To: design
From: engineering manager
Subject: kick-off, pipe-leg bench

We need a short, backless bench for one person, standing on pipe legs. It is for cafés, shops and flats in converted industrial buildings. These customers have nowhere to sit while they wait or pull on boots, and they want furniture that looks like the old plant-room pipework around it. We expect to build 200 a year in a small workshop. Works cost should stay under 250 euros a bench, paint included.

**Size**
- Seat height between 380 and 480 mm.
- Seating surface at least 500 mm long and 250 mm wide.
- Floor space no more than 650 x 340 mm, feet included.

**Mass**
- At least 16 kg, so that passers-by don't push it about.
- No more than 22 kg, so that one person can move it.

**Loads**
- 1,600 N down on the seat.
- 400 N lengthwise at the seat, from a sitter who sways.
- 1,000 N down on any rail low enough to be stepped on.

**Standing**
- Standing free, it must not tip under a person seated anywhere on it.
- It must not rock: all feet within 1 mm of one plane.
- Some owners will want to screw it to the floor, so allow for that.

**Use and surroundings**
- Indoors, in heated rooms that are dry in winter and damp in summer. Nothing may split or work loose as the seasons change.
- Owners will not retighten anything. Joints must stay tight under daily use.
- It is delivered assembled.

Choice of processes and suppliers is open. Please come back with a layout, a parts list, an order of assembly, and a plain statement of which targets are met and which aren't.

---

**What the loads ask of a small bench**

Shared evenly, 1,600 N is 400 N a leg. A sitter at one corner can put nearly all of it on one leg, so I size each leg for 1,600 N. The 400 N sway is 100 N a leg, acting at the floor with a long lever up to the seat. That lever, the tipping and the joints matter more than plain strength.

**Two H frames and one rail**

The simplest layout is four separate legs under a plank. Without rails and their fittings the bench would weigh about 13 kg, below the 16 kg minimum, and only the seat would hold the legs apart. Rails along both sides would need a fitting with an extra outlet at every leg.

I tie each pair of legs into an H and run one stretcher down the middle. Each H has a tee on each leg and a cross between them. The cross's outward socket does no work and is closed with a cap. A third tee would carry the same load with fewer parts; I keep the cross for the pipework look.

**Joints that need no retightening**

A welded frame needs shaped pipe ends and a jig, and loses the look of fittings. Slip-on fittings with set screws rely on those screws to hold a joint that the sway works to and fro.

I use taper pipe threads, R 1 1/2 to ISO 7-1. Each pipe goes in 12.7 mm by hand and about two more turns by wrench, to 17.5 mm. Two turns are 4.6 mm, and on a 1:16 taper that is 0.3 mm of wedging on the diameter. The joint has no play.

**Pipe size, settled by mass**

The pipe is mild steel S235, 48.3 mm outside with a 3.7 mm wall, at 4.1 kg/m. The bench uses 1.85 m of it, or 7.5 kg. With about 3 kg of seat and 8.8 kg of iron, the total is about 19.3 kg. Scaling the frame by pipe weight, 1 1/4 inch pipe (3.4 kg/m) gives about 16.5 kg, with little in hand over the minimum, and 2 inch (5.4 kg/m) about 24.5 kg, which is too heavy.

The weakest section is the thread root, about 44.8 mm across over a 40.9 mm bore: 262 mm² of area and about 2,700 mm³ of section modulus.
- Weight on one leg: 1,600 / 262 = 6 MPa.
- Sway, from the floor to the top flange's mouth: 100 N x 366 mm = 36.6 N m, or 14 MPa.
- A sitter on the very corner, with the foot bearing on its rim: 1,789 N x 52.5 mm = 94 N m, or 35 MPa.
- A step on the stretcher: 1,000 N x 440 mm / 4 = 110 N m. Even if all of it fell on a thread root, that is 41 MPa.

S235 yields at 235 MPa.

**Leg spacing follows the fittings**

Tee and cross are stock JIS B 2301 fittings, 48 mm from centre to face. A short threaded stub joins them with a 1 mm gap, so the legs stand 48 + 1 + 48 = 97 mm from the centre line, 194 mm apart. The 105 mm feet make the bench 299 mm wide. Using the full 340 mm would need longer rail pipes and put the feet 29 mm outside the seat, where toes catch them. At 299 mm they stand out 8.5 mm, enough to keep a load on the seat's long edge inside the feet.

Lengthwise the legs are 440 mm apart. At 354 mm the seat would overhang the feet by 58 mm, and about 700 N on its very end would tip the bench. At 440 mm it overhangs them by 15 mm. The caps end 7.5 mm beyond the seat, about as far as the feet do at the sides. The height adds up from the floor: foot 26, bare leg 177, tee 96, bare upper leg 67, top flange 26 and seat 38 make 430 mm.

**A plank that moves on iron that doesn't**

The seat is one pine plank, 575 x 282 x 38 mm, from a 2 x 12 board. A 2 x 10 is about 235 mm wide and misses the 250 mm minimum. Hardwood would cost more, and the load doesn't call for it: 1,600 N x 440 mm / 4 = 176 N m, on 67,900 mm³, is 2.6 MPa, against 16 MPa for C16 softwood. The thickness serves the screws, which go 28 mm into the wood and stop 10 mm below the top.

I allow 1.1% of movement across the grain through the year. Over the 224 mm between the outer screws that is 2.5 mm, or 1.25 mm a side. The screws pass through slots across the grain with 1.5 mm of travel each way.

**One casting of our own**

A stock floor flange under the seat would stand out 8.5 mm beyond its side. The top flange is therefore an oval of ductile iron, 72 x 156 mm, which ends 8 mm inside the edge. It is the only piece that needs a pattern, and the cost aim keeps it so.

The leg stands at the oval's outer end, and all four screws sit inward of it, in pairs 55 and 105 mm from its axis. A pair on the outer side would be 12.5 mm from the plank's end, where pine splits; as it is, no screw comes nearer than 122.5 mm.

The sway moment at the seat, 100 N x 392 mm = 39 N m, can pull the nearer pair against the plate's inner end, 65 mm away: about 300 N each, or 1,200 N if one leg took all 400 N. A sitter's 1,600 N on the plank's very end, 31.5 mm beyond the plate, pulls them against its outer end, 91 mm away: about 280 N each. I estimate that each holds about 1,500 N in pine, still to be tested.

**How 200 a year are made**

- Pipes: sawn to 212 mm (leg), 102 mm (upper leg), 379 mm (stretcher) and 36 mm (stub), then faced, chamfered and threaded on a lathe.
- Top flange: 800 a year justify a sand-casting pattern. It needs 2° of draft and a fillet at the hub's root. Face, bore and thread are turned in one chucking, and the slots are milled.
- Seat: crosscut, trimmed and rounded on a router, then painted.
- Bought: malleable-iron tees, crosses, caps and floor flanges, and sixteen 5 x 35 wood screws.
- Shims, used only where a gap calls for them: 0.5 mm galvanised sheet, cut to the top flange's outline and slots. They aren't in the model yet.

**Wrench first, paint last**

1. Wrench a cross onto each end of the stretcher, in one plane.
2. Fit three stubs to each cross, and a cap on each outward stub.
3. Wrench each tee to its last upright position before it touches the cross. It stands upright at every half turn, 1.2 mm, so the gap falls between 0 and 1.2 mm.
4. Fit the upper legs, then the top flanges, their long ends pointing inward along the bench.
5. Fit the legs and floor flanges. Level the feet on a flat plate by wrenching a proud foot further on, 0.6 mm a quarter turn.
6. Dress the wrench marks, degrease, brush paint into the bare threads and gaps, and spray the whole frame black. No wrench touches it again.
7. Lay the frame upside down on the seat and fill the gap under any top flange that stands clear with shims, until no more go in. Drill the pilots through the slots and drive the screws. A driver 60 mm across, on a long extension, stands upright beside the leg.
8. Stencil the tipping warning on the seat's underside, and tie a card with the same words to the stretcher. The model still lacks both.

**Check against the brief**

- Seat height: met, 430 mm (380 to 480).
- Seating surface: met, 575 x 282 mm, or 266 mm wide between the edge rounds (at least 500 x 250).
- Floor space: met, 590 x 299 mm, caps included (at most 650 x 340).
- Mass: met by estimate, 19.3 kg (16 to 22).
- 1,600 N, 400 N and 1,000 N: met for the pipes and the plank by the stresses above; the fittings, the top flange and the screws' hold are to be tested.
- Tipping: met for a seated person's 1,600 N anywhere on the seat, missed for the 400 N sway near an end (see below). The long edges between the legs lie inside the feet. The ends overhang the feet by 15 mm, and the bench's 189 N, 272.5 mm inside the feet's outer edge, balances about 3,400 N there. A corner lies 28 mm outside the line over which the bench would tip, and the bench's weight 290 mm inside it, which balances about 1,900 N.
- Rocking: to be tested on each bench once its seat is on. The top flanges point inward only once a turn, 2.3 mm of height, so their faces may not share one plane. The shims bring each gap under 0.5 mm; the seat's screws can still strain the levelled frame by what is left.
- Floor fixing: met, four countersunk 7 mm holes in each foot. Their axes pass the leg by only 19 mm, so they need a slim screwdriver, and a short one for a hole that lies beneath the cross rail.
- Wood movement: not shown. The slots give 1.5 mm; my 1.1% needs 1.25 mm, and a pilot 0.25 mm off its slot's middle takes the rest. Pine going from 6 to 12% moisture can move 1.5%, or 1.7 mm a side, so the slots must be lengthened. Whether the screws stay tight through the seasons is to be tested.
- No retightening: to be tested. I estimate 100 N m to undo a joint.
- Look: met, with visible fittings and no welds.
- Delivery: met, the bench leaves the shop assembled.
- Cost: not costed. Stock fittings, stock pipe, pine and a single pattern serve it. Parts and hours must be summed against 250 euros before release.

Other weak spots:
- The stance is narrow. About 66 N sideways at seat height tips the empty bench (189 x 149.5 / 430). The card must also ask for floor fixing where it may be knocked.
- A sitter within 90 mm of one end who pushes outward with the full 400 N can tip it too. Under this seat, even feet spread to the full 650 mm would not hold this at the very end (189 x 0.325 + 1,600 x 0.0375 = 121 N m, against 400 x 0.38 = 152 N m on the lowest seat allowed). Under the shortest seat allowed, 500 mm, they would (189 x 0.325 + 1,600 x 0.075 = 181 N m), on splayed legs. The stencil and the card therefore read: "Can tip over. Screw all four feet to the floor wherever a sitter may push outward from one end or the bench may be knocked." That doesn't cure the miss: the seat and legs must change so, or the engineering manager must allow compulsory floor fixing, which is still to be asked.
- The pipe lengths depend on the fittings' 48 mm, to be confirmed with the supplier before any pipe is cut. Fittings of 50 mm would need legs of 210 mm and put them 202 mm apart.

design.py (build123d, millimetres) builds the pieces and their assembly, and ends with product, the parts list, where each made piece names the folder of its shop programs. Its other words: bodies: what moves as one, the first standing still; order: each copy with the way it comes from, and how far; carries: the load of its use; yearly: how many are made in a year; spec: the ratings, loads, sizes and flows of such a product.

FILE: design.py
"""Pipe-leg bench: a pine plank on threaded steel pipes, screwed into bought malleable-iron fittings."""

from math import radians, tan

from build123d import *


# Frame: nothing moves
SEAT_Z = 430
LEG_Y = 220  # far enough out that a sitter's weight on any end or corner can't tip the bench; a hard outward push there still can
RAIL_Z = 251
PIPE_D = 48.3
PIPE_WALL = 3.7

# Every pipe end has the thread R 1 1/2 of ISO 7-1, whose 1:16 taper wedges tight in an Rc or Rp 1 1/2 socket; drawn plain
THREAD_D, PITCH = 47.8, 25.4 / 11
MAKE_UP = 17.5  # 12.7 by hand and two turns with the wrench
THREAD_L, RUN_OUT = 20, 3
PIPE_CHAMFER, LEAD_IN = 2, 0.5  # on each pipe end and at the mouth of each socket

# Seat: one plank, grain along its length
SEAT_W, SEAT_L, SEAT_T = 282, 575, 38
SEAT_TOP_R, SEAT_BOTTOM_R, SEAT_END_R = 8, 3, 1.5
PILOT_D, PILOT_DEPTH = 3.3, 30

# All castings
BLEND_R, ROOT_R = 6, 3
DRAFT = 2

# Tee and cross: stock fittings of JIS B 2301, size 1 1/2, plain, without bands
TEE_REACH = CROSS_REACH = 48
GAP = 1  # between the faces of two fittings on one stub
TEE_D, TEE_BRANCH_D, TEE_EDGE_R = 57, 56, 2.5
CROSS_D, CROSS_ARM_D, CROSS_EDGE_R = 59, 58, 1
PIP_D, PIP_H = 8, 2  # cast on the outer side of the tee
CHAMBER_D = 46  # behind the threads

# Cap
CAP_D, CAP_H, CAP_EDGE_R = 59, 26, 4

# Floor flange
FOOT_D, FOOT_RIM, FOOT_ROOT = 105, 5, 7.5
FOOT_HUB_D, FOOT_STEP_Z = 66, 21
FOOT_NECK_D, FOOT_H = 61, 26
FOOT_EDGE_R, FOOT_STEP_R = 3, 1.5
FOOT_PCD, FOOT_HOLE_D, FOOT_SINK_D = 86, 7, 11
FOOT_HOLE_ANGLE = 15

# Top flange: cast for this bench, since a stock floor flange would stand out beside the seat
TOP_W, TOP_L, TOP_T = 72, 156, 7  # oval, its length along the grain and the hub at its outer end
TOP_HUB_D, TOP_H, TOP_EDGE_R = 60, 26, 1.5
TOP_PITCH_X, TOP_ROWS = 30, (55, 105)  # four screws, inward of the leg to keep back from the plank's end, and far enough from it for an upright driver to clear tee, leg and foot
SLOT_W, SLOT_TRAVEL = 6, 3  # across the grain, so that the plank can swell and shrink
WOOD_D, WOOD_L, WOOD_HEAD = 5, 35, 10

UNDERSIDE_Z = SEAT_Z - SEAT_T
LEG_X = CROSS_REACH + GAP + TEE_REACH
LEG_L = RAIL_Z - TEE_REACH - FOOT_H + 2 * MAKE_UP
UPPER_LEG_L = UNDERSIDE_Z - TOP_H - RAIL_Z - TEE_REACH + 2 * MAKE_UP
STRETCHER_L = 2 * (LEG_Y - CROSS_REACH + MAKE_UP)
STUB_L = GAP + 2 * MAKE_UP  # shorter than a stock close nipple
TAPER = tan(radians(DRAFT))
UP = (Align.CENTER, Align.CENTER, Align.MIN)

TOP_SCREWS = [(x * TOP_PITCH_X / 2, y) for y in TOP_ROWS for x in (1, -1)]
PILOTS = [(x + u, side * (v - LEG_Y)) for side in (1, -1) for x in (-LEG_X, LEG_X) for u, v in TOP_SCREWS]

# Mouths of the threaded sockets: each plane lies on a fitting's face and looks out along the pipe
TEE_MOUTHS = [plane.offset(TEE_REACH) for plane in (Plane.XY, Plane.YX, Plane.YZ)]
CROSS_MOUTHS = [plane.offset(CROSS_REACH) for plane in (Plane.YZ, Plane.ZY, Plane.XZ, Plane.ZX)]
CAP_MOUTH = Plane.YX
FOOT_MOUTH, TOP_MOUTH = Plane.XY.offset(FOOT_H), Plane.XY.offset(TOP_H)


def corners(sketch, *points):
    return [sketch.vertices().sort_by_distance(p)[0] for p in points]


def socket(depth):
    """A threaded socket, from its mouth at z = 0 downward."""
    r = THREAD_D / 2
    with BuildPart() as room:
        with BuildSketch(Plane.XZ):
            Polygon((0, 0), (0, -depth), (r, -depth), (r, -LEAD_IN), (r + LEAD_IN, 0), align=None)
        revolve(axis=Axis.Z)
    return room.part


def make_seat():
    with BuildPart() as seat:
        with BuildSketch(Plane.XZ) as section:
            Rectangle(SEAT_W, SEAT_T, align=(Align.CENTER, Align.MIN))
            fillet(section.vertices().group_by(Axis.Y)[-1], SEAT_TOP_R)
            fillet(section.vertices().group_by(Axis.Y)[0], SEAT_BOTTOM_R)
        extrude(amount=SEAT_L / 2, both=True)
        with BuildSketch(Plane.YZ):
            RectangleRounded(SEAT_L, SEAT_T, SEAT_END_R, align=(Align.CENTER, Align.MIN))
        extrude(amount=SEAT_W, both=True, mode=Mode.INTERSECT)
        with Locations(*PILOTS):
            Cylinder(PILOT_D / 2, PILOT_DEPTH, align=UP, mode=Mode.SUBTRACT)
    return seat.part


def thread_length(pipe_length):
    """The two threads of a stub meet between its fittings."""
    return min(THREAD_L, pipe_length - MAKE_UP)


def pipe(length):
    """Threaded at both ends; a stub is all thread."""
    bore, crest = PIPE_D / 2 - PIPE_WALL, THREAD_D / 2
    end = [(bore, 0), (crest - PIPE_CHAMFER, 0), (crest, PIPE_CHAMFER)]
    if length > 2 * THREAD_L:
        end += [(crest, THREAD_L), (PIPE_D / 2, THREAD_L + RUN_OUT)]
    with BuildPart() as tube:
        with BuildSketch(Plane.XZ):
            Polygon(*end, *[(r, length - z) for r, z in reversed(end)], align=None)
        revolve(axis=Axis.Z)
    return tube.part


def make_leg():
    return pipe(LEG_L)


def make_upper_leg():
    return pipe(UPPER_LEG_L)


def make_stretcher():
    return pipe(STRETCHER_L)


def make_stub():
    return pipe(STUB_L)


def make_tee():
    """Barrel along z, branch along +x."""
    with BuildPart() as tee:
        Cylinder(TEE_D / 2, 2 * TEE_REACH, rotation=(0, 0, 180))
        with BuildSketch(Plane.YZ):
            Circle(TEE_BRANCH_D / 2)
        extrude(amount=TEE_REACH)
        fillet(tee.edges().filter_by(GeomType.BSPLINE), BLEND_R)
        fillet(tee.faces().filter_by(GeomType.PLANE).edges(), TEE_EDGE_R)
        ball = (PIP_D**2 / 4 + PIP_H**2) / (2 * PIP_H)
        with Locations((ball - TEE_D / 2 - PIP_H, 0, 0)):
            Sphere(ball)
        with Locations(*TEE_MOUTHS):
            Cylinder(CHAMBER_D / 2, 2 * TEE_REACH, mode=Mode.SUBTRACT)
            add(socket(THREAD_L), mode=Mode.SUBTRACT)
    return tee.part


def make_cross():
    """Run along x, arms along y."""
    with BuildPart() as cross:
        Cylinder(CROSS_D / 2, 2 * CROSS_REACH, rotation=(0, 90, 0))
        Cylinder(CROSS_ARM_D / 2, 2 * CROSS_REACH, rotation=(90, 0, 0))
        fillet(cross.edges().filter_by(GeomType.BSPLINE), BLEND_R)
        fillet(cross.faces().filter_by(GeomType.PLANE).edges(), CROSS_EDGE_R)
        with Locations(Plane.YZ, Plane.XZ):
            Cylinder(CHAMBER_D / 2, 2 * CROSS_REACH, mode=Mode.SUBTRACT)
        with Locations(*CROSS_MOUTHS):
            add(socket(THREAD_L), mode=Mode.SUBTRACT)
    return cross.part


def make_cap():
    with BuildPart() as cap:
        Cone(CAP_D / 2, CAP_D / 2 - CAP_H * TAPER, CAP_H, align=UP)
        fillet(cap.faces().sort_by(Axis.Z)[-1].edges(), CAP_EDGE_R)
        fillet(cap.faces().sort_by(Axis.Z)[0].edges(), CROSS_EDGE_R)
        with Locations(CAP_MOUTH):
            add(socket(THREAD_L), mode=Mode.SUBTRACT)
    return cap.part


def make_floor_flange():
    """Sloping disc, hub and stepped neck; the countersinks take a screw's head below the slope."""
    rim = (FOOT_D / 2 - FOOT_RIM * TAPER, FOOT_RIM)
    root = (FOOT_HUB_D / 2, FOOT_ROOT)
    step = (FOOT_HUB_D / 2 - (FOOT_STEP_Z - FOOT_ROOT) * TAPER, FOOT_STEP_Z)
    neck = (FOOT_NECK_D / 2, FOOT_STEP_Z)
    top = (FOOT_NECK_D / 2 - (FOOT_H - FOOT_STEP_Z) * TAPER, FOOT_H)
    with BuildPart() as flange:
        with BuildSketch(Plane.XZ) as half:
            Polygon((0, 0), (FOOT_D / 2, 0), rim, root, step, neck, top, (0, FOOT_H), align=None)
            fillet(corners(half, rim, top), FOOT_EDGE_R)
            fillet(corners(half, root), ROOT_R)
            fillet(corners(half, step), FOOT_STEP_R)
        revolve(axis=Axis.Z)
        with Locations(FOOT_MOUTH):
            add(socket(FOOT_H), mode=Mode.SUBTRACT)
        with Locations((0, 0, FOOT_RIM)), PolarLocations(FOOT_PCD / 2, 4, FOOT_HOLE_ANGLE):
            CounterSinkHole(FOOT_HOLE_D / 2, FOOT_SINK_D / 2, counter_sink_angle=90)
    return flange.part


def top_flange_body():
    """Oval plate and plain hub, solid; the face for the seat is z = 0, and +y points inward along the bench."""
    with BuildPart() as body:
        with BuildSketch(), Locations((0, (TOP_L - TOP_W) / 2)):
            SlotOverall(TOP_L, TOP_W, rotation=90)
        extrude(amount=TOP_T, taper=DRAFT)
        fillet(body.faces().sort_by(Axis.Z)[-1].edges(), TOP_EDGE_R)
        with BuildSketch(Plane.XY.offset(TOP_T)):
            Circle(TOP_HUB_D / 2)
        extrude(amount=TOP_H - TOP_T, taper=DRAFT)
        fillet(body.edges(Select.LAST).group_by(Axis.Z)[0], ROOT_R)
        fillet(body.faces().sort_by(Axis.Z)[-1].edges(), TOP_EDGE_R)
    return body.part


def make_top_flange():
    with BuildPart() as flange:
        add(top_flange_body())
        with Locations(TOP_MOUTH):
            add(socket(TOP_H), mode=Mode.SUBTRACT)
        with BuildSketch(), Locations(*TOP_SCREWS):
            SlotCenterToCenter(SLOT_TRAVEL, SLOT_W)
        extrude(amount=TOP_T, mode=Mode.SUBTRACT)
        sink = (WOOD_HEAD - SLOT_W) / 2
        with BuildSketch(Plane.XY.offset(TOP_T - sink)), Locations(*TOP_SCREWS):
            SlotCenterToCenter(SLOT_TRAVEL, SLOT_W)
        extrude(amount=sink + 1, taper=-45, mode=Mode.SUBTRACT)
    return flange.part


def make_wood_screw():
    r, head, point = WOOD_D / 2, WOOD_HEAD / 2, 6
    with BuildPart() as screw:
        with BuildSketch(Plane.XZ):
            Polygon((0, 0), (0, -WOOD_L), (0.2, -WOOD_L), (r, point - WOOD_L), (r, r - head), (head, 0), align=None)
        revolve(axis=Axis.Z)
        with BuildSketch():
            Rectangle(WOOD_D, 1)
            Rectangle(1, WOOD_D)
        extrude(amount=-2, mode=Mode.SUBTRACT)
    return screw.part


ENDS = [Rot(Z=turn) * Pos(0, -LEG_Y, 0) for turn in (0, 180)]
POSTS = [end * Pos(x, 0, 0) for end in ENDS for x in (-LEG_X, LEG_X)]
CROSSES = [end * Pos(0, 0, RAIL_Z) for end in ENDS]
TEES = [cross * Rot(Y=turn) * Pos(-LEG_X, 0, 0) for cross in CROSSES for turn in (0, 180)]
STUBS = [cross * mouth.offset(-MAKE_UP).location for cross in CROSSES for mouth in CROSS_MOUTHS[:3]]

if __name__ == "__main__":
    seat, leg, upper_leg, stretcher, stub = make_seat(), make_leg(), make_upper_leg(), make_stretcher(), make_stub()
    tee, cross, cap = make_tee(), make_cross(), make_cap()
    floor_flange, top_flange, wood_screw = make_floor_flange(), make_top_flange(), make_wood_screw()
    assembly = Compound(children=[
        Pos(0, 0, UNDERSIDE_Z) * seat,  # Seat-1
        Pos(0, STRETCHER_L / 2, RAIL_Z) * Rot(X=90) * stretcher,  # Stretcher-1
        *[place * Pos(0, 0, FOOT_H - MAKE_UP) * leg for place in POSTS],  # Leg
        *[place * Pos(0, 0, RAIL_Z + TEE_REACH - MAKE_UP) * upper_leg for place in POSTS],  # Upper leg
        *[place * cross for place in CROSSES],  # Cross
        *[place * Pos(0, -CROSS_REACH - GAP, 0) * Rot(X=90) * cap for place in CROSSES],  # Cap
        *[place * tee for place in TEES],  # Tee
        *[place * stub for place in STUBS],  # Stub
        *[place * floor_flange for place in POSTS],  # Floor flange
        *[place * Pos(0, 0, UNDERSIDE_Z) * Rot(Y=180) * top_flange for place in POSTS],  # Top flange
        *[Pos(x, y, UNDERSIDE_Z - TOP_T) * Rot(X=180) * wood_screw for x, y in PILOTS],  # Wood screw
    ])


def put(name, numbers, way, travel=40):
    return {"put": [f"{name}-{n}" for n in numbers], "from": list(way), "travel": travel}


def threads(ends, male=False, length=THREAD_L):
    return [{"male": male, "d": THREAD_D, "pitch": PITCH, "from": list(end.origin), "to": list(end.offset(-length).origin)} for end in ends]


def cut_pipe(folder, length):
    both_ends = threads([Plane.YX, Plane.XY.offset(length)], True, thread_length(length))
    return {"folder": folder, "material": "mild steel S235", "finish": "black paint", "threads": both_ends}


def fitting(name, mouths, thread="Rp"):
    return {"bought": f"malleable-iron {name}, {thread} 1 1/2", **IRON, "threads": threads(mouths)}


IRON = {"material": "ductile iron", "finish": "black paint"}
FRAME_PAINT = "dress the wrench marks, degrease, brush paint into every bare thread and gap, spray the whole frame black, 50 um"
ALL_FOUR = range(1, 5)

product = {
    "name": "Pipe-leg bench",
    "yearly": 200,
    "pieces": {
        "Seat": {"folder": "seat", "material": "pine", "finish": "#bcc8d0 paint"},
        "Leg": cut_pipe("leg", LEG_L),
        "Upper leg": cut_pipe("upper_leg", UPPER_LEG_L),
        "Stretcher": cut_pipe("stretcher", STRETCHER_L),
        "Stub": cut_pipe("stub", STUB_L),
        "Top flange": {"folder": "top_flange", **IRON, "threads": threads([TOP_MOUTH])},
        "Tee": fitting("plain tee JIS B 2301", TEE_MOUTHS, "Rc"),
        "Cross": fitting("plain cross JIS B 2301", CROSS_MOUTHS, "Rc"),
        "Cap": fitting("plain cap", [CAP_MOUTH]),
        "Floor flange": fitting("floor flange", [FOOT_MOUTH]),
        "Wood screw": {"bought": f"WOOD {WOOD_D}x{WOOD_L}", "finish": "zinc steel"},
    },
    "bodies": {"bench": ["Seat-1"]},
    "order": [
        # The whole frame is made up in bare metal
        {"put": ["Stretcher-1"]},
        put("Cross", [1], (0, -1, 0)),
        put("Cross", [2], (0, 1, 0)),
        *[put("Stub", [n], Plane(place).z_dir) for n, place in enumerate(STUBS, 1)],
        put("Cap", [1], (0, -1, 0)),
        put("Cap", [2], (0, 1, 0)),
        # Each tee is wrenched to its last upright position before it touches the cross
        put("Tee", [1, 4], (-1, 0, 0)),
        put("Tee", [2, 3], (1, 0, 0)),
        put("Upper leg", ALL_FOUR, (0, 0, 1)),
        put("Top flange", ALL_FOUR, (0, 0, 1)),
        put("Leg", ALL_FOUR, (0, 0, -1)),
        # Squared, top flanges pointing inward, and levelled on a flat plate; only then is it painted, as one, and no wrench touches it again
        {**put("Floor flange", ALL_FOUR, (0, 0, -1)), "then": FRAME_PAINT},
        # Upside down, the painted frame is the jig for the seat's pilot holes
        put("Seat", [1], (0, 0, 1)),
        put("Wood screw", range(1, len(PILOTS) + 1), (0, 0, -1), 200),
    ],
    "carries": [{"on": ["Seat-1"], "newtons": 1600}],
    "spec": {
        "size": [2 * (LEG_Y + CROSS_REACH + GAP + CAP_H), 2 * LEG_X + FOOT_D, SEAT_Z],  # over the caps
        "loads": [
            {"on": "Stretcher-1", "newtons": 1000, "way": [0, 0, -1]},  # a person steps on it
            {"on": "Seat-1", "newtons": 400, "way": [0, 1, 0]},  # a sitter sways lengthwise
        ],
    },
}
